**Background**

Survey and inspection crews map quarries, pipelines and power lines from places without a runway. Multicopters land too soon for these jobs, and hand-launched aircraft carry too little. The crews need an electric fixed-wing drone that takes off and lands vertically. One person carries it to the site by car and rigs it there.

**Goals**

- Carry a 2.5 kg payload that looks straight down, for 90 minutes with vertical take-off and landing.
- Cruise at no more than 100 km/h, so that pictures stay sharp.
- Give at least 1.4 times the take-off weight in vertical thrust with full payload.
- Weigh 12.5 kg ready to fly without payload.
- Let the parts that come off for transport be fitted and removed without tools.
- Let the battery be changed in the field without removing the wing.

**Constraints**

- Span no more than 3 m. Packed, no piece may cover more than 1.7 by 1.0 m.
- Stand 3.8 g in flight with full payload.
- Touch down at 0.5 m/s on level ground, which is the autopilot's landing speed.
- Work outdoors from 0 to 40 °C, in strong sun and light rain.
- Payloads fix with four M3 screws on an 80 by 72 mm pattern. They need 12 V at 3 A, a trigger and serial data.
- Customers' chargers are made for twelve-cell lithium packs, 44.4 V.
- Volume: 100 a year.
- Works cost: about €8,000 each with battery and avionics, tooling included.

The maker is a small-series drone builder with machining, sheet, plastics, composites, wood and electronics shops. Regular suppliers do castings, mouldings, springs, gears, coatings and standard aircraft-model components.

---

**What the flight asks for**

I expect the finished aircraft to be heavier than the target, so I size it for 15.5 kg with payload, or 152 N. Hover needs 38 N from each of four rotors. At 3.8 g the wing carries 578 N. The battery has to feed a few minutes of hover at high power and then a long cruise at low power.

**Separate drives for hover and cruise**

Tilting two of the lift rotors forward would save a fifth motor. But a 20 x 6.5 inch lift propeller moves only 0.165 m a turn. At 25 m/s it would need 9,100 rpm, and a 180 rpm/V motor on 44.4 V stops at 8,000. A tilt joint that sticks would also lose the aircraft. So nothing tilts: four fixed rotors lift, and a pusher at the tail drives.

The lift propellers are 508 mm across. Ideal hover power is 38 N x 8.7 m/s = 330 W each, or about 475 W at the shaft. A 381 mm propeller would need a third more. A 559 mm one would pass the fuselage with less than 20 mm to spare, against about 40 mm now.

The rotors hang under their booms, so the fast wake never strikes boom or wing. The cost is blades only about 175 mm above the grass.

At 4,550 rpm, 475 W is 1.0 N m, which is exactly the motor's continuous rating. Its peak is 1.9 N m. Full thrust is 60 N a rotor, 1.58 times the weight in all.

The pusher turns a 381 mm propeller and gives up to 45 N. I estimate cruise at 500 W. Even at only 6,000 rpm that is 0.8 N m, against a rating of 0.9.

**A wing that splits outside the booms**

The span is 2.6 m and the area 0.48 m². At a lift coefficient of 1.3 the loaded aircraft stalls at 72 km/h, so it cruises at 90. Using the full 3 m would lower the stall to about 67 km/h, but would add some 0.3 kg to an aircraft that is already heavy.

Splitting the wing at the fuselage would give each joint the lift of an outer panel, 178 N, on a 0.73 m lever: 130 N m. It would also part the booms' power leads at every packing. I split it outside the booms, where the lever is 0.39 m and the moment 70 N m. The centre wing stays on and is 840 mm wide.

The main joiner is an 18 mm carbon tube with a 15 mm bore. Its section modulus is 296 mm³, so the stress at the joint is 236 MPa. The tube's own bending strength isn't specified yet, and must be before the joint can pass. It slides 200 mm into a sleeve that runs through the whole centre wing. An 8 mm rear tube takes twist. A sprung plate catches a grooved pin and carries only pull; a button frees it. The servo plug mates as the panel slides home.

**Booms that carry thrust**

Each boom is a 16 mm carbon tube with a 13 mm bore, held by two aluminium lugs under the wing. The front rotor pulls up with 60 N about 0.33 m from its lug: 20 N m, or 88 MPa. The formed shell round the tube is not counted on. Motor screws pass through flanged metal bushes to an aluminium plate, so no plastic is clamped and can creep.

**Balance round a 5 kg battery**

The rotor centre lies 535 mm behind the nose datum, and the centre of gravity must stay within 20 mm of it. The pack sits partly under the wing. I estimate the balance at 519 mm empty. With 2.5 kg at 618 mm it moves to (13.0 x 519 + 2.5 x 618) / 15.5 = 535 mm. The rear stop slides in slots and the front one has three positions, so the pack can shift for other payloads.

**Fifteen kinds of large shell, a hundred a year**

Injection tools at perhaps €30,000 a shell come to €450,000, or €4,500 an aircraft in the first year. Laminating costs little in tools, but about three hours for each of an aircraft's 17 shells makes 51 hours. The cost aim rules out both. Fuselage, wing, fin and boom skins are therefore vacuum-formed ASA, 0.9 to 1.2 mm thick, with routed edges. ASA also stands sunlight. Forming asks for draft, so the fuselage splits down its middle plane and its flat top and bottom fall away from the seam.

Small sculpted pieces and thick ribs at bolts are printed in ASA. Frames, ribs and webs are laser-cut plywood, which needs no tooling. Carbon strips, 10 by 1.5 mm, stiffen the spars. Plastic skins weigh more than laminate; this is where the mass target suffers.

**Tail and control surfaces**

A tail carried on the booms would need them some 300 mm longer, and so heavier. Two fins on the tail cone, each raised 30 degrees, need only two surfaces and plug in like the wings. They favour pitch over yaw: the shares are 0.75 and 0.25 of their area.

An aileron at 90 km/h needs about 383 Pa x 0.016 m² x 0.041 m x 0.4 = 0.10 N m. Each servo gives 0.3 N m continuously, through arm and horn of equal length, 14 mm. The surfaces turn on 2 mm stainless rods.

**Landing under a low propeller**

Two bows of 7075 strip, 4.76 mm thick, put the feet 478 mm apart lengthwise and 338 mm across. The balance puts 63% of the weight on the rear bow, or 48 N on each of its feet. On a 129 mm lever that is 63 MPa at the clamp for each g.

The upright pusher blade clears the ground by 32 mm. The propeller stands 698 mm behind the rear feet, so 2.6 degrees nose-up uses that up. Longer legs would add mass and drag, and a smaller propeller would cost cruise power. I keep both as they are, but at touchdown the bows' give leaves only 10 mm, or 0.8 degrees. So the stopped blades must be parked level, by a device that isn't in the model yet. The autopilot has to be set to keep the pusher stopped on the ground and whenever the lift rotors alone carry the aircraft, so that a strike can't throw pieces of blade at the crew. The pusher may start only after 20 m of climb, and must stop before the descent to land. In hover the autopilot must turn the nose into the wind, so that leaning against it lifts the tail; holding by leaning alone has to be tested.

**Power and cables**

The bought pack holds 44.4 V x 30 Ah = 1,330 Wh. It gives 150 A steadily and 240 A for 30 s; all loads at their peaks take 155 A. The main leads are twisted and run low on the right, away from the compass on the hatch. One floating plug connects the centre wing as it comes down on its dowels, and each boom has its own plug. There is no backup supply. A small battery must take over autopilot, radio and servos if pack or regulator fails, so that the aircraft can still be steered away from people. Its size, its charging and the switch-over have to be worked out, as all twelve of the autopilot's sockets are taken. If the pack fails in hover, the aircraft falls all the same, so nobody may stand below.

**Building and servicing**

Frames, floor and leg bearers are bonded into a skeleton, and the fuselage halves close round it. Ribs and webs go onto the wing's sleeves before the skins. Booms bolt to the centre wing, which four M5 bolts hold to the fuselage.

The 250 by 100 mm pack lifts through a 260 by 104 mm opening once its straps, plug and front stop are off. The stop has thumb screws. The hatch has two latches and one M4 screw, so a battery change needs one key.

**Check against the brief**

Still missing from the model below are the smaller pack, the backup battery, the pusher's parking device, more upright tail area and the plywood's varnish; all hold up its release.

- Payload: the pattern, 12 V, trigger and data are met. The room above the belly window is only about 103 by 88 by 51 mm, so most 2.5 kg payloads will hang out through the belly without its cover. The plywood plate that carries them is to be tested.
- 90 minutes: to be tested. At 500 W it takes 750 Wh, and three minutes of hover at 2.3 kW take 115 Wh, together 65% of the pack.
- Cruise: 90 km/h by calculation, 1.25 times the stall; to be tested.
- Thrust: 1.58 times the weight at 15.5 kg by calculation, to be measured on a nearly empty pack at 40 °C. Hover at full payload leaves no continuous torque in reserve, and a balance 20 mm off takes two motors 5% past their rating. Their heating has to be worked out, or a larger motor chosen.
- Mass 12.5 kg: missed. My estimate is 13.0 kg. The pack must shrink to 26 Ah: 5 kg x 4/30 saves 0.67 kg, which leaves 0.17 kg for the backup battery, parking device, fin changes and varnish; whether that is enough has to be worked out. The flight then uses 75% of the pack, or 80% with the payload's 12 V x 3 A = 36 W. That keeps a fifth in reserve only if cruise takes no more than 500 W, so cruise power has to be measured before the pack is chosen, and balance and peak current have to be checked.
- Span: met, 2.6 m.
- Packing: met. The fuselage with centre wing covers 1.52 by 0.84 m with its propellers turned fore and aft.
- Wings and fins without tools: met.
- Battery change with the wing in place: met, with one key.
- 3.8 g: to be tested. I have worked out the joiner's stress, but its strength must still be specified; spar caps, bolts and wing deck have to follow.
- Touchdown at 0.5 m/s: to be tested. I estimate that 10 mm remains under an upright pusher blade. At 1 m/s it would strike.
- 0 to 40 °C, sun and light rain: to be tested. Seals and drains are there, but the plywood still needs varnish except where it is glued, and the motors are open. A pack at 0 °C gives less, which its choice has to allow for.
- 44.4 V pack: met.
- €8,000: not costed; quotes are needed before release. Formed skins, cut plywood and bought carbon tubes serve it.
- Yaw stability, with so little upright tail area: doubtful. 0.25 x 0.089 m² on a 0.71 m arm is a tail volume of 0.013, and about 0.02 is the usual least. The fins must grow or stand steeper, and then be tested.

design.py (build123d, millimetres) builds the pieces and their assembly, and ends with product, the parts list, where each made piece names the folder of its shop programs. Its other words: bodies: what moves as one, the first standing still; joins: how the copies of a body hold; joints: a tree, each at 0 in the pose drawn; stops: copies that meet at the end of a range; loops: pins that close a linkage; springs: their two ends; cables: drawn only; order: each copy with the way it comes from, and how far; show: about six seconds of the product at work; yearly: how many are made in a year; spec: the ratings, loads, sizes and flows of such a product; drives: what moves each axis; tools: tool points with their payload; balances: it walks, flies, swims or balances. Part 1 of 4:

FILE: design.py
import math
from bisect import bisect
from collections import namedtuple
from functools import cache

from build123d import *

# Electric VTOL aircraft: four underslung lift rotors, a tail pusher, ailerons and a V-tail. x runs aft from the nose.

# ---------------------------------------------------------------- walls and gaps
SKIN, SHELL, BOOM_WALL, PRINT_WALL = 0.9, 1.2, 1.0, 1.3
PLY, THICK_PLY, PLATE = 3, 4, 3.04
BOND, BUTT = 0.2, 0.18  # glue lines: under a skin, and between two halves
SEAM = 0.3  # between a cover and its opening
GAP = 0.7  # at a latched joint
STRIP_W, STRIP_T, BOOM_STRIP_W, BOOM_STRIP_T = 20, 1.0, 12, 0.8  # lap strips behind the shells' seams
SEAL_W, SEAL_T, SEAL_GAP = 5, 2, 1.4  # foam tape under the saddle's two seams

# ---------------------------------------------------------------- fuselage
# Hull rows: station, half width, bottom, top, fullness (2 an ellipse, 5 nearly square)
FUSELAGE = [(10, 32, 189, 242, 3), (42, 43, 181, 255, 3.4), (100, 61, 167, 279, 4.2), (150, 71, 153, 296, 4.8), (220, 79, 133, 307, 5), (300, 82, 125, 312, 5),
            (460, 82, 123, 313, 5), (600, 80, 124, 306, 5), (700, 73, 130, 295, 5), (850, 57, 154, 280, 4.8), (1020, 41, 185, 265, 4.4), (1160, 33, 196, 256, 4),
            (1270, 29, 197, 251, 3.2), (1345, 25, 197, 247, 2), (1370, 25, 197, 247, 2)]
NOSE = [(-2, 8, 209, 225, 2), (1, 17, 199, 234, 2.3), (9, 28, 187, 242, 2.7), (22, 36, 177, 248, 3), (42, 43, 171, 255, 3.4)]
CROWN, LEAN = 0.06, 0.045  # the flat top and bottom fall away from the seam, which is their draft
NOSE_X, TAIL_X, CONE_END = 42, 1160, 1359
NOSE_COVER_Z, HATCH_X, HATCH_Z, SADDLE_X = 244, 150, 282, 452
WING_SEAT = [(SADDLE_X, 259), (484, 250), (530, 248), (691, 251.5)]  # the cut-out under the wing
SADDLE_END = WING_SEAT[-1][0]
TRIM_R = 8  # corners of the cut-outs
BELLY_X, BELLY_Z = (552, 684), 138  # payload opening
BELLY_SCREW_X = (560, 679)
BELLY_EDGE = [(552, 5), (560, 0), (600, 0), (640, 0), (676, 0), (681, 2.5), (684, 5)]  # station, and how far the cover's edge lies under the opening's
LENS_X, LENS_D, LENS_T, LENS_Z = sum(BELLY_X) / 2, 62, 2, 130  # the camera's window
DRAIN_AT, DRAIN_D = ((440, 16), (462, 16)), 3  # at the belly's lowest place
FRAME_X = dict(nose=146, chin=187, leg=257, wing=SADDLE_X - PLY, bay=540, rear=SADDLE_END, aft=735, tail=1012)  # front faces
NOSE_SPIGOT, TAIL_SPIGOT = 8, 11
GASKET_T, GASKET_W, HATCH_GAP = 6, 6, 4  # the foam is squeezed by a third, and by a quarter with the latches' play
RIM_TOP, RIM_X, RIM_OPENING, HATCH_PIN_REACH = HATCH_Z - HATCH_GAP, 128, (164, 424), HATCH_GAP - GAP
FLOOR_Z, FLOOR_HALF, PAYLOAD_OPENING = 145, 54, (568, 671, 44)
SHELF_Z = 183
CABLE_WAY, SIGNAL_WAY, NOSE_WAY = (65, 196, 14), (66, 220, 9), (57, 222, 14)  # y, z, diameter of the holes beside the battery
HATCH_LATCH, HATCH_SCREW_X, HATCH_POST = (238, 63), 435, 24
BRACKET_Y, BRACKET_SCREW_Z, COVER_SCREW, COVER_GRIP = 72, 258, (137, 28), 7
PITOT_Z, PITOT_D, PITOT_REACH = 219, 5, 50
NOSE_SCREW, CORNER_SCREW, BLOCK_T = (17, 134), (439, 141), 9  # on nose cap and hatch: station, degrees round from the keel
SADDLE_SEAM = (43, 0.8, 0.35)  # along the saddle's top: y, width, depth
WELL_D, BUNG_D, BUNG_L = 10.5, 11, 8  # over the wing bolts
PUCK_X, ANTENNA_X, BUTTON_X, WHIP_AT = 394, (707, 994), 784, (520, -42)
ANTENNA_D, ANTENNA_L, BUTTON_D, SEAT_DEPTH = 15, 46, 22, 5
THRUST_Z = 222
FILLET_ROWS = [(SADDLE_END + 0.5, 255, 9, 14), (715, 247, 7.5, 10), (750, 236, 5, 5.5), (800, 223, 2, 2)]  # root fillet: station, height, half depth, reach

# ---------------------------------------------------------------- legs
LEG_X, LEG_TOP, FOOT_Y, LEG_SPLAY = (232, 710), 123.5, 169, 84
LEG_T, LEG_ROOT_W, LEG_FOOT_W, LEG_R = 4.76, 26, 16, 92
FOOT_WALL, FOOT_SOLE, FOOT_L = 0.8, 2, 12  # rubber caps
# Each bow rocks between rubber pads in two clamps, whose bolts pass beside it; its ears lie against their spacers
LEG_BOLT_Y, LEG_BOLT_X, LEG_HOLE, LEG_SPACER, LEG_SPACER_D, LEG_EAR = 40, (-17, 17), 4.8, 25, 7, (8, 38)
LEG_PAD, LEG_PAD_GAP, LEG_CLAMP_W, LEG_CLAMP_T = (10, LEG_ROOT_W, 3), 2.5, 14, 4.76
SHOE, SHOE_Z, LEG_CLAMP_Z = (46, 94), LEG_TOP + LEG_PAD_GAP, LEG_TOP - LEG_T - LEG_PAD_GAP
BEARER_X = ((FRAME_X["chin"] + PLY, FRAME_X["leg"]), (BELLY_X[1] + 1, FRAME_X["aft"]))  # each is bonded to two frames
BEARER_HALF, BEARER_TOP, CHEEK_TOP, BEARER_NUT = 56, FLOOR_Z + PLY, 160, 5

# ---------------------------------------------------------------- wing and fins
INCIDENCE = 2
WING_AT = Location((465, 0, 262), (0, INCIDENCE, 0))  # root leading edge
CHORD, CENTRE_HALF, DROOP = 220, 420, 0.5
FIN_ROOT, FIN_X, FIN_RISE = 46, 1170, 30
# A panel: span, nose and tail at root and tip, thickness and camber as shares of the chord, control surface, hinge (x, z), servo bay, servo sense, main spar, hinge lugs
Panel = namedtuple("Panel", "span lead trail thick camber flap hinge bay sense web lugs")
CENTRE = Panel(CENTRE_HALF, (0, 0), (CHORD, CHORD), 0.135, 0.02, None, None, None, 0, 58.4, ())
WING = Panel(790, (0, 33), (CHORD, 166), 0.135, 0.02, (280, 675), (146, 2), (423, 483), 1, 61.4, (372, 464, 570))
FIN = Panel(304, (0, 84), (177, 177), 0.11, 0, (25, 301), (140, 0), (25, 85), -1, None, (66, 180))
WING_TIP = [(0, 33, 166, 0), (22, 36, 165, 0.5), (42, 44, 165, 2), (60, 60, 166, 5), (74, 88, 168, 8), (84, 125, 171, 11), (89, 158, 174, 13)]  # span, nose, tail, rise
FIN_TIP = [(0, 84, 177, 0), (13, 89, 177, 0), (25, 97, 177, 0), (35, 109, 177, 0), (43, 126, 177, 0), (48, 148, 176, 0)]
CAP_W, CAP_T = 10, 1.5  # the spar caps are bonded to web and skin from end to end
CAP_SLOPE = math.tan(math.radians(2.5))  # the upper cap leans as the skin does
STRINGER, STRINGER_AT = 4, (0.46, 0.64, 0.83)  # under the upper skin, at these shares of the chord
NOSE_LAP, NOSE_STRIP_T = 10, 0.6  # the strip behind the leading edge's seam
MAIN_TUBE, REAR_TUBE = (74, 2.6), (152, 1.5)  # x, z of the joiners
MAIN_D, REAR_D, SLEEVE_WALL, JOINER_IN, JOINER_OUT = 18, 8, 1, 200, 184
JOINER_BOX_END = 86
WING_LATCH, WING_PLUG, PLUG, PLUG_WINDOW = (38, 2.4), (110, 3), (18, 8, 12), (18.3, 8.3, 0.1)
WIRE_WAY = (112, 3, 34, 12)  # x, z, length, height of the opening in the ribs
SOCKET_RIB_Y, CENTRE_RIB_Y, ROOT_RIB_Y, ROOT_RIB_W, BOOM_RIB_W = 29.5, (137, 211, 285), 56, 16, 28
BOLT_X, BOLT_SEAT, WING_BOLT_SEAT, DECK_TOP = (42, 172), 3, 5, -13
RAIL, RAIL_Y, RAIL_BAYS = 8, 67.6, (("wing", "bay"), ("bay", "rear"))  # under the deck, beside the wing bolts
DOWEL_X, DOWEL_D, DOWEL_L = 138, 4, 20  # two pins lead the wing onto the deck
# Flanged metal bushes take the bolts' preload, so that no plastic is clamped
Bush = namedtuple("Bush", "bore d flange rim")
BOLT_BUSH, MOTOR_BUSH, FLOAT_BUSH = Bush(5.5, 8, 12, 1), Bush(4.5, 7, 10, 1), Bush(3.2, 4.5, 9, 0.6)
WING_RIB_Y = dict(root=0, joiner=180, inner_hinge=WING.flap[0] - PLY, inner_servo=WING.bay[0] - PLY, outer_servo=WING.bay[1], outer_hinge=WING.flap[1], tip=WING.span - PLY)
FIN_RIB_Y = dict(root=0, hinge=FIN.flap[0] - PLY, servo=FIN.bay[1], middle=190, tip=FIN.span - PLY)
FIN_DOWEL_X, FIN_PLUG_X, FIN_LATCH_X, FIN_TUBE_X, FIN_TUBE_IN, FIN_PIN_REACH = 24, 50, 84, 105, 38, 14
HINGE_D, FLAP_PLAY, FLAP_WALL, COVE = 2, 1.2, 0.9, 4.5
HINGE_BORE, HORN_BORE, ARM_BORE = 2.03, 2.07, 2.05  # reamed: half a degree of play in all
HINGE_LUG_T, HINGE_EYE, HINGE_TANG = 2, 2.8, (12, 3.6)
ARM, LINK, SERVO_DROP, ARM_INSET, HORN_T, ROD_D, ROD_OFFSET = 14, 58, 1.6, 11, 1.5, 2, 6.2
SERVO_L, SERVO_H, SERVO_T, SERVO_AXIS, SERVO_HOLES, SERVO_EAR = 30, 33, 10, 9, 37, 2  # 10 mm wing servo
COVER_L, COVER_W, TRAY_L, TRAY_T = 46, 54, 48, 6
AILERON_THROW, TAIL_THROW = 20, 25

# ---------------------------------------------------------------- latch
PIN_D, GROOVE_D, LATCH_DEPTH, LATCH_TRAVEL, LATCH_PLATE_T, LATCH_PLATE_W = 5, 2.6, 8, 1.7, 1.52, 14
LATCH_BACK, LATCH_FRONT, LATCH_HALF, LATCH_TOP, LATCH_BUTTON_D = -11.5, 6, 9, 17.5, 7
SPRING_SEAT, SPRING_L, SPRING_D, SPRING_WIRE, STOP_AT = -10.3, 5.5, 4, 0.4, (2, 6.2)

# ---------------------------------------------------------------- booms and drives
BOOM = [(112, 5, 215, 225, 2), (115, 13, 209, 231, 2), (126, 25, 205, 240, 2.2), (148, 35, 204, 249, 2.5), (170, 38, 204, 254, 2.6), (200, 34, 204, 259, 2.6),
        (224, 26, 206, 262, 2.6), (240, 21, 219, 263, 2.6), (260, 17, 230, 264, 2.6), (330, 16.5, 234, 267, 2.6), (400, 16.5, 234, 269, 2.6), (450, 17, 232, 266, 2.8),
        (490, 20, 225, 262, 3.4), (525, 22, 218, 260, 4), (600, 22, 215, 260, 4), (645, 20, 219, 257, 3.4), (690, 17, 223, 252, 2.9), (760, 16.5, 221, 246, 2.8),
        (825, 16.5, 217, 242, 2.8), (848, 22, 213, 241, 2.7), (872, 33, 210, 240, 2.7), (900, 38, 209, 238, 2.8), (930, 31, 209, 234, 2.5), (950, 18, 210, 229, 2.1),
        (958, 10, 212, 225, 2), (961, 5, 214, 222, 2)]
BOOM_Y, BOOM_PITCH, ROTOR_X, MOTOR_Z = 372, 12, (170, 900), 222
POD_OPENING = (203, (41, 45), 15)  # seen from the side: height of its middle, half length at the front and at the rear motor, rise
TUBE_D, TUBE_DROP, TUBE_X = 16, 19.5, (-240, 398)  # the boom's carbon tube, from the wing's leading edge
LUG_T, LUG_W, LUG_TOP, LUG_BORE = 12.7, 21, 17.5, TUBE_D + 0.1
SEAT_X = ((140, 262), (824, 929))
BOOM_STRIP_X = dict(front_top=(SEAT_X[0][1], 462), rear_top=(700, SEAT_X[1][0]), front_keel=(246, 530), rear_keel=(530, SEAT_X[1][0]))
MOTOR_PLATE_D, ACCESS_D, SEAT_HALF, MOTOR_BUSH_L = 54, 7.6, 19, (22, 8)
PHASE_D, PHASE_PITCH, PHASE_Z, PHASE_Y, GUIDE_T = 3.4, 3.6, MOTOR_Z - 1.8, (0, -9), 5  # 14 AWG leads, which a slot in the seat holds clear of the bell
BOOM_SOCKET = (28, 16, 12)
ESC_L, ESC_W, ESC_H, ESC_HOLES, ESC_FOOT = 72, 22, 9, (33, 8), 2
CRADLE_X, CRADLE_HALF, ESC_DROP, TAIL_ESC_AT = 107, 9.5, 4, (1216, 195.5)
COOLING_SLOT = (571, 233, 52, 12)  # x, z, length, height
# A motor: bell, height to the propeller's seat, stator diameter and stack, teeth, shaft, bearing, base screw
Motor = namedtuple("Motor", "d high stator stack teeth shaft bearing screw")
LIFT, CRUISE = Motor(66, 32, 58, 12, 24, 6, 15, 4), Motor(48, 40, 41, 20, 12, 8, 16, 3)
MOTOR_PCD, MOTOR_BASE, BEARING_W, PROP_SCREWS, PROP_HUB, PUSHER_HUB, CLAMP_T = 30, 5.5, 5, 18, 8, 12, 1.9
# Blade rows: radius, chord, thickness, angle
LIFT_BLADE = [(11, 20, 6, 0), (32, 30, 5.5, 13), (60, 52, 4.5, 19), (95, 54, 4, 15), (140, 46, 3.2, 11), (190, 35, 2.6, 8), (232, 25, 2, 7), (254, 15, 1.4, 6)]
PUSHER_BLADE = [(9, 16, 9, 5), (30, 24, 6.5, 36), (60, 33, 4.5, 33), (95, 31, 3.6, 23), (130, 25, 2.8, 17), (165, 17, 2, 14), (190, 8, 1.4, 12)]
ROTOR_ANGLE, PUSHER_ANGLE = (107, 13, 82, 103), 7
CUP_D, CUP_SPIGOT, CUP_BORE, CUP_FLANGE, CUP_L, CUP_HOLE, CUP_SCREW_AT, CUP_SCREWS = 50, 45, 38, 3, 15, 12, 9, (0, 120, 240)

# ---------------------------------------------------------------- equipment
BATTERY, BATTERY_END, STRAP_X, STRAP_W = (250, 100, 98), 490, (300, 410), 20
STOP_LEG, STOP_WALL, STOP_L, STOP_SCREW_X, STOP_SCREW_Y, STOP_HOLE, STOP_TRIM, STOP_PLATE_T = 19.05, 3.175, 70, 12, 24, 4.5, 30, 4.76
HANDLE, OUTLET, OUTLET_BACK = (20, 90, 24), (16, 32, 12), 30  # on top of the pack: its webbing handle, and where its leads leave
FRONT_STOP_X = [BATTERY_END - BATTERY[0] - STOP_SCREW_X - trim for trim in (0, STOP_TRIM / 2, STOP_TRIM)]
PILOT_X, PILOT, DAMPER_AT, DAMPER_H, PILOT_TRAY_T = 581, (44, 70, 20), (29, 30), 8, 2
BOARD_X, BOARD, BOARD_CORNER, BOARD_HOLES, BOARD_T, STANDOFF = 653, (66, 84), 3, (28, 37), 1.6, 8
PAYLOAD_NUTS = [(x, y) for x in (580, 660) for y in (-36, 36)]  # payload face: 4 x M3, over the belly opening
MODULE_AT, REGULATOR, RADIO, POWER_SOCKET_Z, SENSOR_Z = (606, 58), (64, 24, 14), (58, 24, 12), 248, 228
BOARD_SOCKET_YZ, SERVICE_Y, SERVICE_SOCKET, PAYLOAD_SOCKET_XY, SUNK_HEAD = (65, 216), -32, (14, 8, 14), (664, 52), 6.8
POWER_PLUG, WING_SOCKET = (30, 15, 16), (2 * SOCKET_RIB_Y + PLY, 18, 20)
DECK_PLUG, PLUG_FLANGE, PLUG_SCREW_Y, PLUG_FLOAT, FLOAT_BUSH_L = (*WING_SOCKET[:2], 16), (87, 12, 1.5), 38, 1, 2.3
# On the power board: the plus pads lie at +y and their minus pads opposite; the two small plugs
BATTERY_PAD, WING_PADS, TAIL_PAD, REGULATOR_PLUG, SENSE_PLUG = (-21, 12), ((7, 8), (7, 21)), (25, 3.6), (13, 34), (-10, -35)

# ---------------------------------------------------------------- places
OUTER_AT = WING_AT * Location((0, CENTRE_HALF + GAP, 0), (-DROOP, 0, 0))
STUB_AT = Location((FIN_X, 0, THRUST_Z), (FIN_RISE, 0, 0))
FIN_AT = STUB_AT * Pos(0, FIN_ROOT, 0)
TUBE_AT = WING_AT * Pos(0, 0, -TUBE_DROP)
CUP_AT = Location(Plane((CONE_END + CUP_FLANGE, 0, THRUST_Z), (0, 0, 1), (1, 0, 0)))
MOTOR_PLATE_TOP = MOTOR_Z + PLATE
CENTRE_BAY = (ROOT_RIB_Y + ROOT_RIB_W / 2, BOOM_Y - BOOM_RIB_W / 2)
LOW = (Align.CENTER, Align.CENTER, Align.MIN)
HIGH = (Align.CENTER, Align.CENTER, Align.MAX)


def frame(origin, z_dir, x_dir=None):
    return Location(Plane(origin, x_dir or ((0, 1, 0) if abs(Vector(z_dir).normalized().X) > 0.5 else (1, 0, 0)), z_dir))


def left(place):
    """The same place on the left side, for a mirrored piece or one that is symmetric about its own XZ plane."""
    plane = Plane(place)
    return Location(Plane(*[(v.X, -v.Y, v.Z) for v in (plane.origin, plane.x_dir, plane.z_dir)]))


def pair(place):
    return [place, left(place)]


def spot(place, *point):
    return (place * Pos(*point)).position


def slab(x0=-3000, x1=3000, y0=-3000, y1=3000, z0=-3000, z1=3000):
    return Solid.make_box(x1 - x0, y1 - y0, z1 - z0, Plane((x0, y0, z0)))


def peg(d, origin, way, length):
    return Solid.make_cylinder(d / 2, length, Plane(origin, z_dir=way))


def steps(a, b, n):
    return [a + (b - a) * k / n for k in range(n + 1)]


def through(points, **more):
    return Edge.make_spline(points, parameters=list(range(len(points) + bool(more))), **more)


def mirrored(part):
    with BuildPart() as other:
        add(part)
        mirror(about=Plane.XZ, mode=Mode.REPLACE)
    return other.part


# ================================================================ hulls
def blend(rows, x):
    """The row at station x, on curves that pass through the rows and never overshoot them."""
    k = min(max(bisect([r[0] for r in rows], x) - 1, 0), len(rows) - 2)
    rate = lambda j, i: (rows[j + 1][i] - rows[j][i]) / (rows[j + 1][0] - rows[j][0])

    def slope(j, i):
        p, q = rate(max(j - 1, 0), i), rate(min(j, len(rows) - 2), i)
        return 2 * p * q / (p + q) if p * q > 0 else 0

    h = rows[k + 1][0] - rows[k][0]
    t = (x - rows[k][0]) / h
    return [(1 + 2 * t) * (1 - t) ** 2 * rows[k][i] + t * (1 - t) ** 2 * h * slope(k, i) + t * t * (3 - 2 * t) * rows[k + 1][i] + t * t * (t - 1) * h * slope(k + 1, i)
            for i in range(1, len(rows[0]))]


def hull_point(rows, x, turn, wall=0):
    """The point of a hull at station x, turn radians round from the keel; with wall, so far inside it."""
    if wall:
        along = hull_point(rows, x + 0.1, turn) - hull_point(rows, x - 0.1, turn)
        across = hull_point(rows, x, turn + 0.001) - hull_point(rows, x, turn - 0.001)
        out = Vector(0, across.Z, -across.Y).normalized()
        return hull_point(rows, x, turn) - out * wall * math.hypot(1, along.dot(out) / along.X)
    half, low, top, full = blend(rows, x)
    s, c, deep = math.sin(turn), math.cos(turn), (top - low) / 2
    r = (abs(s) ** full + abs(c) ** full) ** (-1 / full)
    fall = (full - 2) / 3 * (CROWN * (r * s) ** 2 + LEAN * abs(r * s) * half / deep)
    return Vector(x, half * r * s, low + deep - deep * r * c * (1 - fall))


def stations(rows, start, end, pitch):
    """At even steps along a hull's outline; closer together on a boom's blunt ends."""
    xs, run, steep = steps(start, end, 1200), [0], 2 if rows is BOOM else 1
    for a, b in zip(xs, xs[1:]):
        run.append(run[-1] + math.hypot(b - a, steep * max(abs(u - v) for u, v in zip(blend(rows, a)[:3], blend(rows, b)[:3]))))
    for s in steps(0, run[-1], max(round(run[-1] / pitch), 4)):
        k = min(bisect(run, s), len(run) - 1)
        yield xs[k] - (xs[k] - xs[k - 1]) * (run[k] - s) / (run[k] - run[k - 1])


def hull(rows, start, end, wall=0, pitch=28, count=16, ends=0):
    """A hull, or the room in it, between two stations; ends: thickness of the two end walls."""
    rings = []
    for x in [min(max(x, start + ends), end - ends) for x in stations(rows, start, end, pitch)]:
        side = [hull_point(rows, x, turn, wall) for turn in steps(0, math.pi, count)]
        other = [Vector(p.X, -p.Y, p.Z) for p in side[::-1]]
        if rows is BOOM:  # round at the seam
            rings.append(Wire([through(other[count // 2:-1] + side + other[1:count // 2], periodic=True)]))
        else:
            rings.append(Wire([through(side), through(other)]))
    return Solid.make_loft(rings)


@cache
def fuselage(wall=0):
    return hull(FUSELAGE, FUSELAGE[0][0] + 2, TAIL_X + 30, wall)


@cache
def boom(wall=0):
    return hull(BOOM, BOOM[0][0], BOOM[-1][0], wall, BOOM_PITCH, count=10, ends=wall)


def fuselage_top(x):
    return blend(FUSELAGE, x)[2]


def fuselage_side(x, z):
    return min((hull_point(FUSELAGE, x, turn) for turn in steps(0, math.pi, 2000)), key=lambda p: abs(p.Z - z)).Y


def fuselage_roof(x, y):
    return min((hull_point(FUSELAGE, x, turn) for turn in steps(math.pi / 2, math.pi, 1000)), key=lambda p: abs(p.Y - y)).Z


def screw_seat(rows, x, degrees):
    """A place on a hull's outside, z along its normal."""
    turn = math.radians(degrees)
    along, around = [hull_point(rows, x + a, turn + b) - hull_point(rows, x - a, turn - b) for a, b in ((0.1, 0), (0, 0.001))]
    return frame(hull_point(rows, x, turn), around.cross(along))


def fuselage_section(plane, wall=SHELL + BOND):
    """What a flat piece in that plane may fill, in the plane's own coordinates."""
    with BuildPart() as room:
        add(fuselage(wall))
        split(bisect_by=plane, keep=Keep.BOTTOM)
    cut = [f for f in room.faces().filter_by(GeomType.PLANE) if abs(plane.to_local_coords(f.center()).Z) < 0.01 and f.normal_at().dot(plane.z_dir) > 0.99]
    face = plane.to_local_coords(max(cut, key=lambda f: f.area))
    return face if face.normal_at().Z > 0 else -face


@cache
def top_opening(inset=0):
    """Side view of what the fuselage halves leave open for nose cover, hatch and wing."""
    slope = (HATCH_Z - NOSE_COVER_Z) / (HATCH_X - NOSE_X)
    corners = [(NOSE_X - 20, NOSE_COVER_Z - 20 * slope), (HATCH_X, HATCH_Z), (SADDLE_X, HATCH_Z), *WING_SEAT, (SADDLE_END, 340), (NOSE_X - 20, 340)]
    with BuildSketch() as opening:
        Polygon(*[(x, z - SEAM) for x, z in corners], align=None)
        fillet([v for v in opening.vertices() if v.X >= SADDLE_X and v.Y < WING_AT.position.Z], TRIM_R)
        if inset:
            offset(amount=-inset, kind=Kind.INTERSECTION)
    return opening.face()


@cache
def belly_opening(inset=0):
    with BuildSketch() as opening:
        with Locations((sum(BELLY_X) / 2, BELLY_Z - 20)):
            RectangleRounded(BELLY_X[1] - BELLY_X[0] - 2 * inset, 40 - 2 * inset, TRIM_R - inset)
    return opening.face()


def across(face, half=200):
    """A side view drawn out over the whole width."""
    return Solid.extrude(Plane.XZ.offset(half) * face, (0, 2 * half, 0))


def fuselage_holes(side):
    """The drilled holes of the right (1) or left (-1) half: diameter, start, direction, depth."""
    down, up, inward = (0, 0, -1), (0, 0, 1), (0, -side, 0)
    return [*[(ANTENNA_D + 0.5, (x, 0, fuselage_top(x) + 2), down, 8) for x in ANTENNA_X],
            (BUTTON_D + 0.5, (BUTTON_X, 0, fuselage_top(BUTTON_X) + 2), down, 8),
            *[(LEG_SPACER_D + 0.5, (x + dx, side * LEG_BOLT_Y, SHOE_Z), up, 17) for x in LEG_X for dx in LEG_BOLT_X],
            *[(DRAIN_D, (x, side * y, 120), up, 9) for x, y in DRAIN_AT],
            (LATCH_BUTTON_D + 1, (HATCH_LATCH[0], side * 84, RIM_TOP - PLY - LATCH_DEPTH / 2), inward, 13),
            (8, (HATCH_LATCH[0], side * 84, BRACKET_SCREW_Z), inward, 10),
            *[(6.2, (*WHIP_AT, 120), up, 14)] * (side < 0)]


@cache
def trimmed_half():
    with BuildPart() as half:
        add(fuselage() & slab(NOSE_X + BOND, TAIL_X - BOND, y0=BUTT / 2))
        add(fuselage(SHELL), mode=Mode.SUBTRACT)
        add([across(top_opening()), across(belly_opening())], mode=Mode.SUBTRACT)
    return half.part


def fuselage_half(side):
    with BuildPart() as half:
        add(trimmed_half() if side > 0 else mirrored(trimmed_half()))
        add([peg(*hole) for hole in fuselage_holes(side)], mode=Mode.SUBTRACT)
    return half.part


def make_right_fuselage_half():
    return fuselage_half(1)


def make_left_fuselage_half():
    return fuselage_half(-1)


def hatch_holes():
    return [(12.2, (PUCK_X, 0, fuselage_top(PUCK_X) + 2), (0, 0, -1), 8), (8.4, (HATCH_SCREW_X, 0, fuselage_top(HATCH_SCREW_X) + 2), (0, 0, -1), 8),
            *[(2.4, tuple(spot(p, 0, 0, 2)), tuple(-Plane(p).z_dir), 6) for p in pair(screw_seat(FUSELAGE, *CORNER_SCREW))]]


def make_hatch():
    with BuildPart() as hatch:
        add(fuselage() & slab(HATCH_X + SEAM, SADDLE_X - SEAM, z0=HATCH_Z))
        add(fuselage(SHELL), mode=Mode.SUBTRACT)
        add([peg(*hole) for hole in hatch_holes()], mode=Mode.SUBTRACT)
    return hatch.part


def make_nose_cover():
    x, y = COVER_SCREW
    with BuildPart() as cover:
        add(fuselage() & slab(NOSE_X + SEAM, HATCH_X - SEAM))
        add(across(top_opening(SEAM)), mode=Mode.INTERSECT)
        with BuildPart(mode=Mode.PRIVATE) as room:
            add(fuselage(SHELL))
            add([peg(11, (x, s * y, RIM_TOP), (0, 0, 1), 20) for s in (1, -1)], mode=Mode.SUBTRACT)  # screw bosses
        add(room.part, mode=Mode.SUBTRACT)
        with Locations(*[(x, s * y, RIM_TOP + COVER_GRIP) for s in (1, -1)]):
            Cylinder(3.1, 20, align=LOW, mode=Mode.SUBTRACT)
            Cylinder(1.7, 20, mode=Mode.SUBTRACT)
    return cover.part


def make_belly_cover():
    with BuildPart() as cover:
        add(fuselage() & across(belly_opening(SEAM)))
        add(fuselage(SHELL), mode=Mode.SUBTRACT)
        with BuildSketch(Plane.XY.offset(BELLY_Z)):  # takes the feather edge off both sides
            edge = [(x, fuselage_side(x, BELLY_Z - SEAM - drop) - 0.9) for x, drop in BELLY_EDGE]
            Polygon(*[(x, -y) for x, y in edge], *edge[::-1], align=None)
        extrude(amount=-20, mode=Mode.INTERSECT)
        add(fuselage(SHELL / 2) & peg(LENS_D + 6, (LENS_X, 0, LENS_Z + LENS_T), (0, 0, -1), 20))  # seat of the window
        with Locations((LENS_X, 0, LENS_Z)):
            Cylinder(LENS_D / 2 + 1, 20, align=LOW, mode=Mode.SUBTRACT)
            Cylinder(LENS_D / 2 - 4, 30, mode=Mode.SUBTRACT)
        for x in BELLY_SCREW_X:
            base = blend(FUSELAGE, x)[1] + 0.9
            with Locations((x, 0, base)):
                Cylinder(4.4, FLOOR_Z - base, align=LOW)
            with Locations((x, 0, FLOOR_Z - COVER_GRIP)):
                Cylinder(3.1, 20, align=HIGH, mode=Mode.SUBTRACT)
                Cylinder(1.7, 20, mode=Mode.SUBTRACT)
    return cover.part


def make_nose_cap():
    with BuildPart() as cap:
        add(hull(NOSE, NOSE[0][0], NOSE_X, pitch=5, count=12))
        add(fuselage(SHELL + BOND) & slab(NOSE_X, NOSE_X + NOSE_SPIGOT))  # spigot
        with BuildPart(mode=Mode.PRIVATE) as room:
            add(hull(NOSE, 7, NOSE_X - 2, PRINT_WALL + 0.3, pitch=5, count=12))  # the solid tip holds the probe
            add(fuselage(2 * PRINT_WALL + BOND) & slab(NOSE_X - 3, NOSE_X + 10))
        add(room.part, mode=Mode.SUBTRACT)
        add(peg(PITOT_D + 0.2, (-5, 0, PITOT_Z), (1, 0, 0), 20), mode=Mode.SUBTRACT)
        with Locations(*nose_screws_at()):
            Cylinder(2.5, 3, align=LOW, mode=Mode.SUBTRACT)
            Cylinder(1.25, 4, align=HIGH, mode=Mode.SUBTRACT)
    return cap.part


def nose_screws_at():
    return pair(screw_seat(NOSE, *NOSE_SCREW) * Pos(0, 0, -0.2))


def make_probe_holder():
    """Carries the pitot tube's inner end, on the nose cap's two screws."""
    start = NOSE_SCREW[0] - 2
    with BuildPart() as holder:
        add(hull(NOSE, 7, NOSE_X - 2, PRINT_WALL + 0.3, pitch=5, count=12) & slab(start, start + BLOCK_T - 2, z0=PITOT_Z - 7))
        extrude(holder.faces().sort_by(Axis.X)[-1], amount=2)
        add(peg(PITOT_D + 0.2, (0, 0, PITOT_Z), (1, 0, 0), NOSE_X), mode=Mode.SUBTRACT)
        with Locations(*nose_screws_at()):
            Cylinder(0.9, 7.2, align=HIGH, mode=Mode.SUBTRACT)
    return holder.part


def make_corner_block():
    """Stands on the hatch frame, and draws a rear corner of the hatch onto its seal."""
    middle = Pos(CORNER_SCREW[0], 0, 0)
    with BuildPart() as block:
        with BuildSketch(Plane.YZ):
            add(fuselage_section(Plane.YZ.offset(CORNER_SCREW[0])))
            with Locations((48, HATCH_Z + PLY)):
                Rectangle(22, 40, align=Align.MIN, mode=Mode.INTERSECT)
        extrude(amount=BLOCK_T / 2, both=True)
        with Locations(middle.inverse() * screw_seat(FUSELAGE, *CORNER_SCREW)):
            Cylinder(0.9, 7.5, align=HIGH, mode=Mode.SUBTRACT)
    return block.part


def bungs_at():
    """The tops of the four wells over the wing bolts."""
    tops = [(x, fuselage_roof(spot(WING_AT, x, 0, 0).X, ROOT_RIB_Y) - spot(WING_AT, x, 0, 0).Z) for x in BOLT_X]
    return [WING_AT * Pos(x, s * ROOT_RIB_Y, round(z - 1)) for x, z in tops for s in (1, -1)]


def band(start, low, outside, inside):
    """An arch under the fuselage's back, between two depths below its outside."""
    return (fuselage(outside) & slab(start, start + SEAL_W, z0=low)) - fuselage(inside)


def make_front_seal():
    with BuildPart() as tape:
        add(band(SADDLE_X - SEAL_W, HATCH_Z, SHELL + SEAL_GAP - SEAL_T, SHELL + SEAL_GAP))  # at its free thickness
    return tape.part


def make_rear_seal():
    with BuildPart() as tape:
        add(band(SADDLE_END - SEAL_W, WING_AT.position.Z, SHELL + SEAL_GAP - SEAL_T, SHELL + SEAL_GAP))
    return tape.part


def make_seal_ledge():
    with BuildPart() as ledge:
        add(band(SADDLE_END - SEAL_W, WING_AT.position.Z, SHELL + SEAL_GAP, 7))
    return ledge.part


def make_saddle():
    """The fuselage's back over the wing, with the root fillets."""
    (seam_y, seam_w, seam_deep), wall = SADDLE_SEAM, SADDLE_END - SEAL_W - 0.5
    with BuildPart() as saddle:
        add(fuselage() & slab(SADDLE_X + SEAM, SADDLE_END + 5, z0=240))
        for s in (1, -1):
            rings = [WING_AT * arch(CENTRE, s * y, grow) for y, grow in ((60, 9), (72, 5.5), (84, 3.2), (96, 1.9), (108, 1.4))]
            add(Solid.make_loft(rings))
        add(across(top_opening(SEAM)), mode=Mode.INTERSECT)
        add(fuselage(SHELL + SEAL_GAP) & slab(SADDLE_X - SEAL_W, SADDLE_X + 1, z0=HATCH_Z - 1))  # lip under the hatch
        add(fuselage(SHELL + SEAL_GAP + PRINT_WALL) & slab(SADDLE_X - 10, SADDLE_X + 3, z0=230), mode=Mode.SUBTRACT)
        with BuildPart(mode=Mode.PRIVATE) as room:
            add(fuselage(PRINT_WALL) & slab(SADDLE_X + 2, SADDLE_END + 2, z0=230))
            add(slab(wall - PRINT_WALL, wall, z0=258), mode=Mode.SUBTRACT)  # rear wall
            add([place * peg(WELL_D + 4, (0, 0, -BUNG_L), (0, 0, 1), 20) for place in bungs_at()], mode=Mode.SUBTRACT)
        add(room.part, mode=Mode.SUBTRACT)
        add([slab(SADDLE_X, SADDLE_END, s * seam_y - seam_w / 2, s * seam_y + seam_w / 2, 280, 320) - fuselage(seam_deep) for s in (1, -1)], mode=Mode.SUBTRACT)
        add(WING_AT * Solid.extrude(Face(arch(CENTRE, -150, BOND, 30)), (0, 300, 0)), mode=Mode.SUBTRACT)
        add([WING_AT * peg(WELL_D, (x, s * ROOT_RIB_Y, 0), (0, 0, 1), 70) for x in BOLT_X for s in (1, -1)], mode=Mode.SUBTRACT)
    return saddle.part


def make_right_root_fillet():
    with BuildPart() as strake:
        for x, z, deep, reach in FILLET_ROWS:
            side, low, top = [(fuselage_side(x, at), at) for at in (z, z - deep, z + deep * 1.2)]
            with BuildSketch(Plane.YZ.offset(x)):
                Polygon((low[0] - 4, low[1]), (low[0] + 1.1, low[1]), (side[0] + reach, z - 0.6), (side[0] + reach, z + 0.6), (top[0] + 1.1, top[1]), (top[0] - 4, top[1]), align=None)
        loft()
        add(fuselage(-BOND), mode=Mode.SUBTRACT)
    return strake.part


def make_left_root_fillet():
    return mirrored(make_right_root_fillet())


def fin_latch_at():
    return STUB_AT * frame((FIN_LATCH_X, FIN_ROOT - GAP - PLY - FIN_PIN_REACH, 0), (0, -1, 0), (0, 0, -1))


def make_tail_cone():
    esc_x, esc_z = TAIL_ESC_AT
    with BuildPart() as cone:
        add(hull(FUSELAGE, TAIL_X, CONE_END, pitch=20))
        add(fuselage(SHELL + BOND) & slab(TAIL_X - TAIL_SPIGOT, TAIL_X))  # spigot
        stub = Solid.make_loft([Pos(0, FIN_ROOT, 0) * outline(FIN, y) for y in (-FIN_ROOT + 14, -GAP)], True)
        add([STUB_AT * stub, left(STUB_AT) * stub.mirror(Plane.XZ)])
        for place in pair(fin_latch_at()):
            with BuildSketch(Plane(place).offset(-2)):  # pad round the latch button
                with Locations((LATCH_TOP - LATCH_TRAVEL - 0.3, 0)):
                    RectangleRounded(16.5, 2 * LATCH_HALF + 1, 2, align=(Align.MAX, Align.CENTER))
            extrude(amount=LATCH_DEPTH + 2)
        with BuildSketch(Plane.XY.offset(esc_z)):  # pad for the controller
            with Locations((esc_x, 0)):
                RectangleRounded(ESC_L, ESC_W, 3)
        extrude(amount=6)
        with BuildPart(mode=Mode.PRIVATE) as room:
            add(hull(FUSELAGE, TAIL_X + 3, CONE_END - CUP_L - 1, PRINT_WALL, pitch=20))
            add(fuselage(2 * PRINT_WALL + BOND) & slab(TAIL_X - 12, TAIL_X + 5))
            add(slab(esc_x - ESC_L / 2, esc_x + ESC_L / 2, -ESC_W / 2, ESC_W / 2, z1=esc_z + 6), mode=Mode.SUBTRACT)
            add(slab(FIN_X + FIN_LATCH_X - 11, FIN_X + FIN_TUBE_X + 8, z0=THRUST_Z - 11), mode=Mode.SUBTRACT)  # bulkhead for latches and fin tubes
        add(room.part, mode=Mode.SUBTRACT)
        add(peg(CUP_SPIGOT + 0.3, (CONE_END - CUP_L + 2, 0, THRUST_Z), (1, 0, 0), 20), mode=Mode.SUBTRACT)
        add(peg(CUP_BORE, (CONE_END - CUP_L - 2, 0, THRUST_Z), (1, 0, 0), 20), mode=Mode.SUBTRACT)
        add([place * peg(3.4, (0, 0, 2), (0, 0, -1), 8) for place in cup_screws_at()], mode=Mode.SUBTRACT)
        for place, s in zip(pair(STUB_AT), (1, -1)):
            inward = (0, -s, 0)
            add(place * peg(REAR_D + 0.2, (FIN_TUBE_X, s * FIN_ROOT, 0), inward, FIN_TUBE_IN + 1), mode=Mode.SUBTRACT)
            add(place * peg(4.2, (FIN_DOWEL_X, s * FIN_ROOT, 0), inward, 22), mode=Mode.SUBTRACT)
            add(place * slab(FIN_PLUG_X - 9.2, FIN_PLUG_X + 9.2, *sorted((s * 22, s * FIN_ROOT)), -4.2, 4.2), mode=Mode.SUBTRACT)
        for place in pair(fin_latch_at()):
            add(place * latch_room(FIN_PIN_REACH + PLY + 1, 16), mode=Mode.SUBTRACT)
        add([peg(1.8, (esc_x + s * ESC_HOLES[0], s * ESC_HOLES[1], esc_z - 1), (0, 0, 1), 9) for s in (1, -1)], mode=Mode.SUBTRACT)
        with BuildSketch(Plane.XY.offset(esc_z - 5)):  # the controller's leads go in here
            with Locations((esc_x - ESC_L / 2 - 7.5, 0)):
                RectangleRounded(12, 13, 4)
        extrude(amount=12, mode=Mode.SUBTRACT)
    return cone.part


def cup_screws_at():
    return [CUP_AT * Rot(0, 0, a) * frame((CUP_D / 2, 0, -CUP_SCREW_AT), (1, 0, 0)) for a in CUP_SCREWS]


def make_firewall():
    with BuildPart() as cup:
        with BuildSketch(Plane.XZ):
            Polygon((CUP_HOLE / 2, 0), (CUP_HOLE / 2, -CUP_FLANGE), (CUP_BORE / 2, -CUP_FLANGE), (CUP_BORE / 2, -CUP_L), (CUP_SPIGOT / 2 - 0.5, -CUP_L),
                    (CUP_SPIGOT / 2, 0.5 - CUP_L), (CUP_SPIGOT / 2, -CUP_FLANGE), (CUP_D / 2, -CUP_FLANGE), (CUP_D / 2, 0), align=None)
        revolve(axis=Axis.Z)
        with PolarLocations(MOTOR_PCD / 2, 4, 45):  # motor face: 4 x M3 on a 30 circle
            Hole(1.7, CUP_FLANGE)
        add([Rot(0, 0, a) * peg(3, (CUP_D / 2, 0, -CUP_SCREW_AT), (-1, 0, 0), 8) for a in CUP_SCREWS], mode=Mode.SUBTRACT)  # tapped M3
    return cup.part


# ================================================================ inside the fuselage
def bulkhead(name, top=400, windows=(), holes=(), sockets=()):
    """A plywood frame; windows are (half width, bottom, top, corner radius), holes (y, z, diameter), sockets (y, z, width, height)."""
    x = FRAME_X[name]
    narrow = x if x < FRAME_X["wing"] + 1 else x + PLY
    with BuildPart() as plate:
        with BuildSketch(Plane.YZ.offset(x)):
            add(fuselage_section(Plane.YZ.offset(narrow)))
            with Locations((0, top)):
                Rectangle(400, 400, align=(Align.CENTER, Align.MIN), mode=Mode.SUBTRACT)
            for half, low, high, r in windows:
                with Locations((0, (low + high) / 2)):
                    RectangleRounded(2 * half, high - low, r, mode=Mode.SUBTRACT)
            for y, z, d in holes:
                with Locations((y, z)):
                    Circle(d / 2, mode=Mode.SUBTRACT)
            for y, z, wide, high in sockets:
                with Locations((y, z)):
                    RectangleRounded(wide + 2 * BOND, high + 2 * BOND, 0.5, mode=Mode.SUBTRACT)
        extrude(amount=PLY)
    return plate.part


def both_sides(*holes):
    return [(s * y, z, d) for y, z, d in holes for s in (1, -1)]


def keel_notch(name):
    """Centres a frame on the keel strip."""
    return STRIP_W / 2 + BOND, 100, blend(FUSELAGE, FRAME_X[name])[1] + SHELL + BOND + STRIP_T + 1, 0.5


FLOOR_WAY = (FLOOR_HALF + BOND, FLOOR_Z)


def make_nose_frame():
    return bulkhead("nose", RIM_TOP - PLY, [(46, 172, 210, 12), keel_notch("nose")], both_sides(NOSE_WAY),
                    [(0, POWER_SOCKET_Z, *POWER_PLUG[:2]), (SERVICE_Y, POWER_SOCKET_Z, *SERVICE_SOCKET[:2])])


def make_chin_frame():
    return bulkhead("chin", 192, [(FLOOR_HALF, CHEEK_TOP, 300, 4)])


def make_leg_frame():
    return bulkhead("leg", RIM_TOP - PLY, [(*FLOOR_WAY, 300, 0.5)], both_sides(CABLE_WAY, SIGNAL_WAY))


def make_wing_frame():
    return bulkhead("wing", RIM_TOP - PLY, [(*FLOOR_WAY, 262, 0.5), keel_notch("wing")], both_sides(CABLE_WAY, SIGNAL_WAY))


def make_bay_frame():
    top = spot(WING_AT, FRAME_X["bay"] + PLY - WING_AT.position.X + 1, 0, DECK_TOP - THICK_PLY).Z
    return bulkhead("bay", top, [(*FLOOR_WAY, 172, 0.5), (50, 198, top - 10, 8), keel_notch("bay")], both_sides(SIGNAL_WAY)[1:], [(*BOARD_SOCKET_YZ, POWER_PLUG[1], POWER_PLUG[0])])


def make_rear_frame():
    """Stands on the rear leg bearer."""
    return bulkhead("rear", windows=[(100, 100, BEARER_TOP, 1), (28, 160, 174, 6), (54, 194, 236, 10), (42, 258, 276, 8)])


def make_aft_frame():
    return bulkhead("aft", 196, [(54, 158, 300, 24)])


def make_tail_frame():
    return bulkhead("tail", windows=[(28, 198, 250, 14)])


def lap_strip(shell, wall, thick, zone):
    """Lies behind a seam, and is bonded to both halves."""
    with BuildPart() as strip:
        add(shell(wall + BOND) & zone)
        add(shell(wall + BOND + thick), mode=Mode.SUBTRACT)
    return strip.part


def fuselage_strip(start, end, top=False):
    """Its ends space the frames."""
    return lap_strip(fuselage, SHELL, STRIP_T, slab(start + SEAM, end - SEAM, -STRIP_W / 2, STRIP_W / 2, *((THRUST_Z, 400) if top else (0, THRUST_Z))))


def make_nose_keel_strip():
    return fuselage_strip(NOSE_X + NOSE_SPIGOT, FRAME_X["chin"])


def make_belly_keel_strip():
    return fuselage_strip(FRAME_X["leg"] + PLY, BELLY_X[0] - 1)


def make_rear_keel_strip():
    return fuselage_strip(FRAME_X["aft"] + PLY, FRAME_X["tail"])


def make_tail_keel_strip():
    return fuselage_strip(FRAME_X["tail"] + PLY, TAIL_X - TAIL_SPIGOT)


def make_tail_top_strip():
    return fuselage_strip(FRAME_X["tail"] + PLY, TAIL_X - TAIL_SPIGOT, top=True)


def make_floor():
    start, end = BEARER_X[0][1], BEARER_X[1][0]
    with BuildPart() as floor:
        with BuildSketch(Plane.XY.offset(FLOOR_Z)):
            Polygon((start, -FLOOR_HALF), (end, -FLOOR_HALF), (end, FLOOR_HALF), (start, FLOOR_HALF), align=None)
            with Locations(*[(x, s * FLOOR_HALF) for x in STRAP_X for s in (1, -1)]):
                Rectangle(STRAP_W + 2, 2 * FLOOR_HALF - BATTERY[1], mode=Mode.SUBTRACT)
            with Locations((sum(STRAP_X) / 2, 0)):
                RectangleRounded(46, 64, 12, mode=Mode.SUBTRACT)
            with Locations((sum(PAYLOAD_OPENING[:2]) / 2, 0)):
                RectangleRounded(PAYLOAD_OPENING[1] - PAYLOAD_OPENING[0], 2 * PAYLOAD_OPENING[2], 10, mode=Mode.SUBTRACT)
            with Locations(*[(BATTERY_END + STOP_SCREW_X - STOP_TRIM / 2, s * STOP_SCREW_Y) for s in (1, -1)]):  # the stop slides forward to balance a payload
                SlotCenterToCenter(STOP_TRIM, 4.4, mode=Mode.SUBTRACT)
            with Locations(*[(x, 0) for x in BELLY_SCREW_X]):
                Circle(2.6, mode=Mode.SUBTRACT)
            with Locations(WHIP_AT):
                Circle(3.1, mode=Mode.SUBTRACT)
        extrude(amount=PLY)
    return floor.part


def make_battery_stop():
    with BuildPart() as stop:
        with BuildSketch(Plane.XZ):
            Polygon((0, 0), (STOP_LEG, 0), (STOP_LEG, STOP_WALL), (STOP_WALL, STOP_WALL), (STOP_WALL, STOP_LEG), (0, STOP_LEG), align=None)
        extrude(amount=STOP_L / 2, both=True)
        with Locations(*[(STOP_SCREW_X, s * STOP_SCREW_Y, STOP_WALL) for s in (1, -1)]):
            Hole(STOP_HOLE / 2, STOP_WALL)
    return stop.part


def make_stop_plate():
    """Slides under the floor; it can't turn, so the stop is set from above with one key."""
    with BuildPart() as plate:
        with BuildSketch():
            SlotCenterToCenter(2 * STOP_SCREW_Y, 12, rotation=90)
            with GridLocations(0, 2 * STOP_SCREW_Y, 1, 2):
                Circle(2, mode=Mode.SUBTRACT)  # tapped M4
        extrude(amount=STOP_PLATE_T)
    return plate.part


def flat_between(plane, x0, x1):
    """The fuselage's section in a level plane, between two stations."""
    return fuselage_section(plane) & Pos((x0 + x1) / 2, 0) * Face.make_rect(x1 - x0, 400)


def rim_opening(grow=0):
    with BuildSketch() as cut:
        with Locations((sum(RIM_OPENING) / 2, 0)):
            RectangleRounded(RIM_OPENING[1] - RIM_OPENING[0] + 2 * grow, BATTERY[1] + 4 + 2 * grow, 6 + grow)
    return cut.sketch


def make_hatch_rim():
    with BuildPart() as rim:
        with BuildSketch(Plane.XY.offset(RIM_TOP)):
            add(flat_between(Plane.XY.offset(RIM_TOP), RIM_X, SADDLE_X))
            add(rim_opening(), mode=Mode.SUBTRACT)
            with Locations(*[(HATCH_LATCH[0], s * HATCH_LATCH[1]) for s in (1, -1)]):
                Circle(PIN_D / 2 + 0.3, mode=Mode.SUBTRACT)
            with Locations((HATCH_SCREW_X, 0)):
                Circle(3.1, mode=Mode.SUBTRACT)
            with Locations(*[(COVER_SCREW[0], s * COVER_SCREW[1]) for s in (1, -1)]):
                Circle(2.6, mode=Mode.SUBTRACT)
        extrude(amount=-PLY)
    return rim.part


def make_hatch_frame():
    with BuildPart() as ring:
        with BuildSketch(Plane.XY.offset(HATCH_Z)):
            add(flat_between(Plane.XY.offset(HATCH_Z + PLY), HATCH_X + 2, SADDLE_X - SEAL_W - 1))
            add(rim_opening(), mode=Mode.SUBTRACT)
            with Locations(*[(HATCH_LATCH[0], s * HATCH_LATCH[1]) for s in (1, -1)]):
                Circle(1.6, mode=Mode.SUBTRACT)
            with Locations((HATCH_SCREW_X, 0)):
                Circle(2.25, mode=Mode.SUBTRACT)
        extrude(amount=PLY)
    return ring.part


def make_hatch_gasket():
    """Narrow, so that a hand can press it home; an eye goes round each latch hole and the hatch screw's hole in the rim."""
    eyes = [*[(HATCH_LATCH[0], s * HATCH_LATCH[1]) for s in (1, -1)], (HATCH_SCREW_X, 0)]
    with BuildPart() as gasket:
        with BuildSketch(Plane.XY.offset(RIM_TOP + HATCH_GAP / 2)):
            add(rim_opening(GASKET_W))
            with Locations(*eyes):
                Circle(7.5)
                Circle(3.2, mode=Mode.SUBTRACT)
            add(rim_opening(), mode=Mode.SUBTRACT)
        extrude(amount=GASKET_T / 2, both=True)  # at its free thickness
    return gasket.part


def make_wing_deck():
    start, end = SADDLE_X - WING_AT.position.X + 0.75, SADDLE_END - WING_AT.position.X + 0.55
    plug_x = WIRE_WAY[0]
    with BuildPart() as deck:
        with BuildSketch(Plane.XY.offset(DECK_TOP)):
            add(flat_between(Plane(WING_AT * Pos(0, 0, DECK_TOP)), start, end))
            with Locations((0, 0)):
                RectangleRounded(54, BATTERY[1] + 4, 5, mode=Mode.SUBTRACT)
            with Locations((40, 0)):
                RectangleRounded(56, 88, 8, mode=Mode.SUBTRACT)
            with Locations((171, 0)):  # the power board comes out here with its plugs, and then the autopilot
                RectangleRounded(98, 88, 8, mode=Mode.SUBTRACT)
            with Locations(*[(x - WING_AT.position.X + 0.6, y) for x, y in damper_spots()[:2]]):  # for the driver
                Circle(4, mode=Mode.SUBTRACT)
            with Locations((plug_x - DECK_PLUG[1] / 2 - PLUG_FLOAT, 0)):
                Rectangle(30, DECK_PLUG[0] + 2 * PLUG_FLOAT, align=(Align.MIN, Align.CENTER), mode=Mode.SUBTRACT)
            with Locations(*[(plug_x, s * PLUG_SCREW_Y) for s in (1, -1)]):
                Circle(2.6, mode=Mode.SUBTRACT)
            with Locations((DOWEL_X, ROOT_RIB_Y)):
                Circle(DOWEL_D / 2 + 0.15, mode=Mode.SUBTRACT)
            with Locations((DOWEL_X, -ROOT_RIB_Y)):
                SlotCenterToCenter(1.5, DOWEL_D + 0.3, rotation=90, mode=Mode.SUBTRACT)
            with Locations(*[(x, s * ROOT_RIB_Y) for x in BOLT_X for s in (1, -1)]):
                Circle(3.6, mode=Mode.SUBTRACT)
        extrude(amount=-THICK_PLY)
    return deck.part

def deck_rail(first, last):
    """Stiffens the deck's edge from frame to frame; its ends stand upright."""
    half, lean = (FRAME_X[last] - FRAME_X[first] - PLY - BOND) / 2, RAIL / 2 * math.tan(math.radians(INCIDENCE))
    with BuildPart() as rail:
        with BuildSketch(Plane.XZ):
            Polygon(*[(a * half - b * lean, b * RAIL / 2) for a, b in ((-1, -1), (1, -1), (1, 1), (-1, 1))], align=None)
        extrude(amount=RAIL / 2, both=True)
    return rail.part


def make_front_deck_rail():
    return deck_rail(*RAIL_BAYS[0])


def make_rear_deck_rail():
    return deck_rail(*RAIL_BAYS[1])


def damper_spots():
    return [(PILOT_X + a * DAMPER_AT[0], b * DAMPER_AT[1]) for a in (-1, 1) for b in (-1, 1)]


def board_spots():
    return [(BOARD_X + a * BOARD_HOLES[0], b * BOARD_HOLES[1]) for a in (-1, 1) for b in (-1, 1)]


def make_payload_plate(drilled=True):
    """Carries the avionics above and the payload below, on a face in which all screws are sunk."""
    with BuildPart() as plate:
        with BuildSketch(Plane.XY.offset(SHELF_Z)):
            add(flat_between(Plane.XY.offset(SHELF_Z), FRAME_X["bay"] + PLY, FRAME_X["rear"]))
            with Locations(*PAYLOAD_NUTS):
                Circle(2.6, mode=Mode.SUBTRACT)
            with Locations(PAYLOAD_SOCKET_XY):
                RectangleRounded(*PLUG_WINDOW, mode=Mode.SUBTRACT)
        extrude(amount=PLY)
        if drilled:
            with Locations(*[frame((*at, SHELF_Z), (0, 0, -1)) for at in damper_spots() + board_spots()]):
                CounterSinkHole(1.7, SUNK_HEAD / 2, PLY, 90)
    return plate.part


def make_autopilot_tray():
    with BuildPart() as tray:
        with BuildSketch():
            RectangleRounded(2 * DAMPER_AT[0] + 10, PILOT[1] + 4, 5)
            with GridLocations(2 * DAMPER_AT[0], 2 * DAMPER_AT[1], 2, 2):
                Circle(1.7, mode=Mode.SUBTRACT)
        extrude(amount=PILOT_TRAY_T)
    return tray.part


def make_power_board():
    with BuildPart() as board:
        with BuildSketch():
            RectangleRounded(*BOARD, BOARD_CORNER)
            with GridLocations(2 * BOARD_HOLES[0], 2 * BOARD_HOLES[1], 2, 2):
                Circle(1.6, mode=Mode.SUBTRACT)
            for (x, y), d in ((BATTERY_PAD, 4.4), *[(xy, 4.4) for xy in WING_PADS], (TAIL_PAD, 4.5)):  # for the short leads of its two plugs, and the XT60 socket of the tail
                with Locations((x, y), (x, -y)):
                    Circle(d / 2, mode=Mode.SUBTRACT)
        extrude(amount=BOARD_T)
    return board.part


def leg_bolt_spots(x):
    return [(x + dx, s * LEG_BOLT_Y) for dx in LEG_BOLT_X for s in (1, -1)]


def stop_nuts_at():
    return [Pos(x, s * STOP_SCREW_Y, BEARER_TOP - PLY + 0.2) for x in FRONT_STOP_X for s in (1, -1)]


def leg_bearer(end):
    """Leads a bow's loads into the two frames that it is bonded to; the front one has cheeks beside the battery."""
    with BuildPart() as bearer:
        if end:
            add(fuselage(SHELL + BOND) & slab(*BEARER_X[end], -BEARER_HALF, BEARER_HALF, z1=BEARER_TOP))
        else:
            add(fuselage(SHELL + BOND) & slab(*BEARER_X[end], z1=CHEEK_TOP))
            for start, half in ((BATTERY_END - BATTERY[0] - STOP_TRIM - 2, BATTERY[1] / 2 + 1.5), (0, STOP_L / 2 + 1)):
                add(slab(start, y0=-half, y1=half, z0=BEARER_TOP), mode=Mode.SUBTRACT)
            with Locations(*stop_nuts_at()):
                Cylinder(3.1, 30, mode=Mode.SUBTRACT)
                Cylinder(6.2, 20, align=HIGH, mode=Mode.SUBTRACT)
        with Locations(*[(*at, LEG_CLAMP_Z + LEG_SPACER) for at in leg_bolt_spots(LEG_X[end])]):
            Cylinder(LEG_SPACER_D / 2 + 0.15, 20, align=HIGH, mode=Mode.SUBTRACT)
            Cylinder(3.1, 20, mode=Mode.SUBTRACT)
            with Locations((0, 0, BEARER_NUT)):
                Cylinder(6.2, 20, align=LOW, mode=Mode.SUBTRACT)
    return bearer.part


def make_front_leg_bearer():
    return leg_bearer(0)


def make_rear_leg_bearer():
    return leg_bearer(1)


def leg_shoe(x):
    """Fills the room between bow and belly, so that a landing presses the skin onto the bearer."""
    with BuildPart() as shoe:
        with BuildSketch(Plane.XY.offset(SHOE_Z)):
            with Locations((x, 0)):
                RectangleRounded(*SHOE, 6)
                RectangleRounded(SHOE[0] - 14, SHOE[1] - 36, 6, mode=Mode.SUBTRACT)
            with Locations(*leg_bolt_spots(x)):
                Circle(LEG_SPACER_D / 2 + 0.15, mode=Mode.SUBTRACT)
        extrude(amount=BEARER_TOP - SHOE_Z)
        add(fuselage(-BOND), mode=Mode.SUBTRACT)
    return shoe.part


def make_front_leg_shoe():
    return leg_shoe(LEG_X[0])


def make_rear_leg_shoe():
    return leg_shoe(LEG_X[1])


def make_leg_pad():
    with BuildPart() as rubber:
        Box(*LEG_PAD)  # at its free thickness
    return rubber.part


def make_leg_clamp():
    with BuildPart() as clamp:
        with BuildSketch():
            SlotCenterToCenter(LEG_BOLT_X[1] - LEG_BOLT_X[0], LEG_CLAMP_W, rotation=90)
            with Locations(*[(0, dx) for dx in LEG_BOLT_X]):
                Circle(LEG_HOLE / 2, mode=Mode.SUBTRACT)
        extrude(amount=-LEG_CLAMP_T)
    return clamp.part


def seat_z(x):
    return round(fuselage_top(x)) - SEAT_DEPTH


def make_antenna_spine():
    """Straps the top seam and gives antennas and arming button a level seat."""
    start, end, top = FRAME_X["rear"] + PLY, FRAME_X["tail"], seat_z(ANTENNA_X[0]) + 3
    with BuildPart() as spine:
        with BuildSketch(Plane.XZ):
            under = [(start, seat_z(ANTENNA_X[0]) - 3), (ANTENNA_X[0] + 12, seat_z(ANTENNA_X[0]) - 3), (740, fuselage_top(740) - 5),
                     (BUTTON_X - 18, seat_z(BUTTON_X) - 3), (BUTTON_X + 14, seat_z(BUTTON_X) - 3), (830, fuselage_top(830) - 5), (960, fuselage_top(960) - 5),
                     (ANTENNA_X[1] - 14, seat_z(ANTENNA_X[1]) - 3), (end, seat_z(ANTENNA_X[1]) - 3)]
            Polygon(*under, (end, top), (start, top), align=None)
        extrude(amount=13, both=True)
        add(fuselage(SHELL + BOND), mode=Mode.INTERSECT)
        for x, d, hole in ((ANTENNA_X[0], ANTENNA_D, 6.5), (ANTENNA_X[1], ANTENNA_D, 6.5), (BUTTON_X, BUTTON_D, 12.3)):  # SMA bulkhead holes: 6.5
            with Locations((x, 0, seat_z(x))):
                Cylinder(d / 2 + 0.3, 20, align=LOW, mode=Mode.SUBTRACT)
                Cylinder(hole / 2, 20, mode=Mode.SUBTRACT)
    return spine.part


def make_latch_bracket():
    """Bonded under a hatch latch, whose pull its collar passes into the fuselage's side."""
    top = RIM_TOP - PLY - LATCH_DEPTH - BRACKET_SCREW_Z
    with BuildPart() as bracket:
        with BuildSketch(Plane.XZ):
            Polygon((-6, 0), (top, 0), (top, -9), (top - 4, -9), (-6, -9), align=None)
        extrude(amount=6, both=True)
        Hole(2.5, 9)
        add(peg(PIN_D + 1, (top, 0, HATCH_LATCH[1] - BRACKET_Y), (-1, 0, 0), 3.5), mode=Mode.SUBTRACT)  # clears the pin's nose
    return bracket.part


def leg_run():
    """Half the length of the bow's level part, and the length of a straight foot under the bend."""
    a, outside = math.radians(LEG_SPLAY), LEG_R + LEG_T
    foot = (LEG_TOP - FOOT_SOLE - LEG_T - LEG_R * (1 - math.cos(a))) / math.sin(a)
    return FOOT_Y - foot * math.cos(a) - (outside - LEG_T / 2) * math.sin(a), foot


def leg_middle():
    """One half of the bow's level part, seen from above."""
    ear = LEG_BOLT_Y - LEG_SPACER_D / 2 - 0.2
    with BuildSketch() as middle:
        Rectangle(leg_run()[0], LEG_ROOT_W, align=(Align.MIN, Align.CENTER))
        with Locations((ear, 0)):
            Rectangle(*LEG_EAR, align=(Align.MAX, Align.CENTER))
        fillet([v for v in middle.vertices() if 1 < v.X < LEG_BOLT_Y and abs(v.Y) < LEG_EAR[1] / 2 - 1], 3)
    return middle.sketch
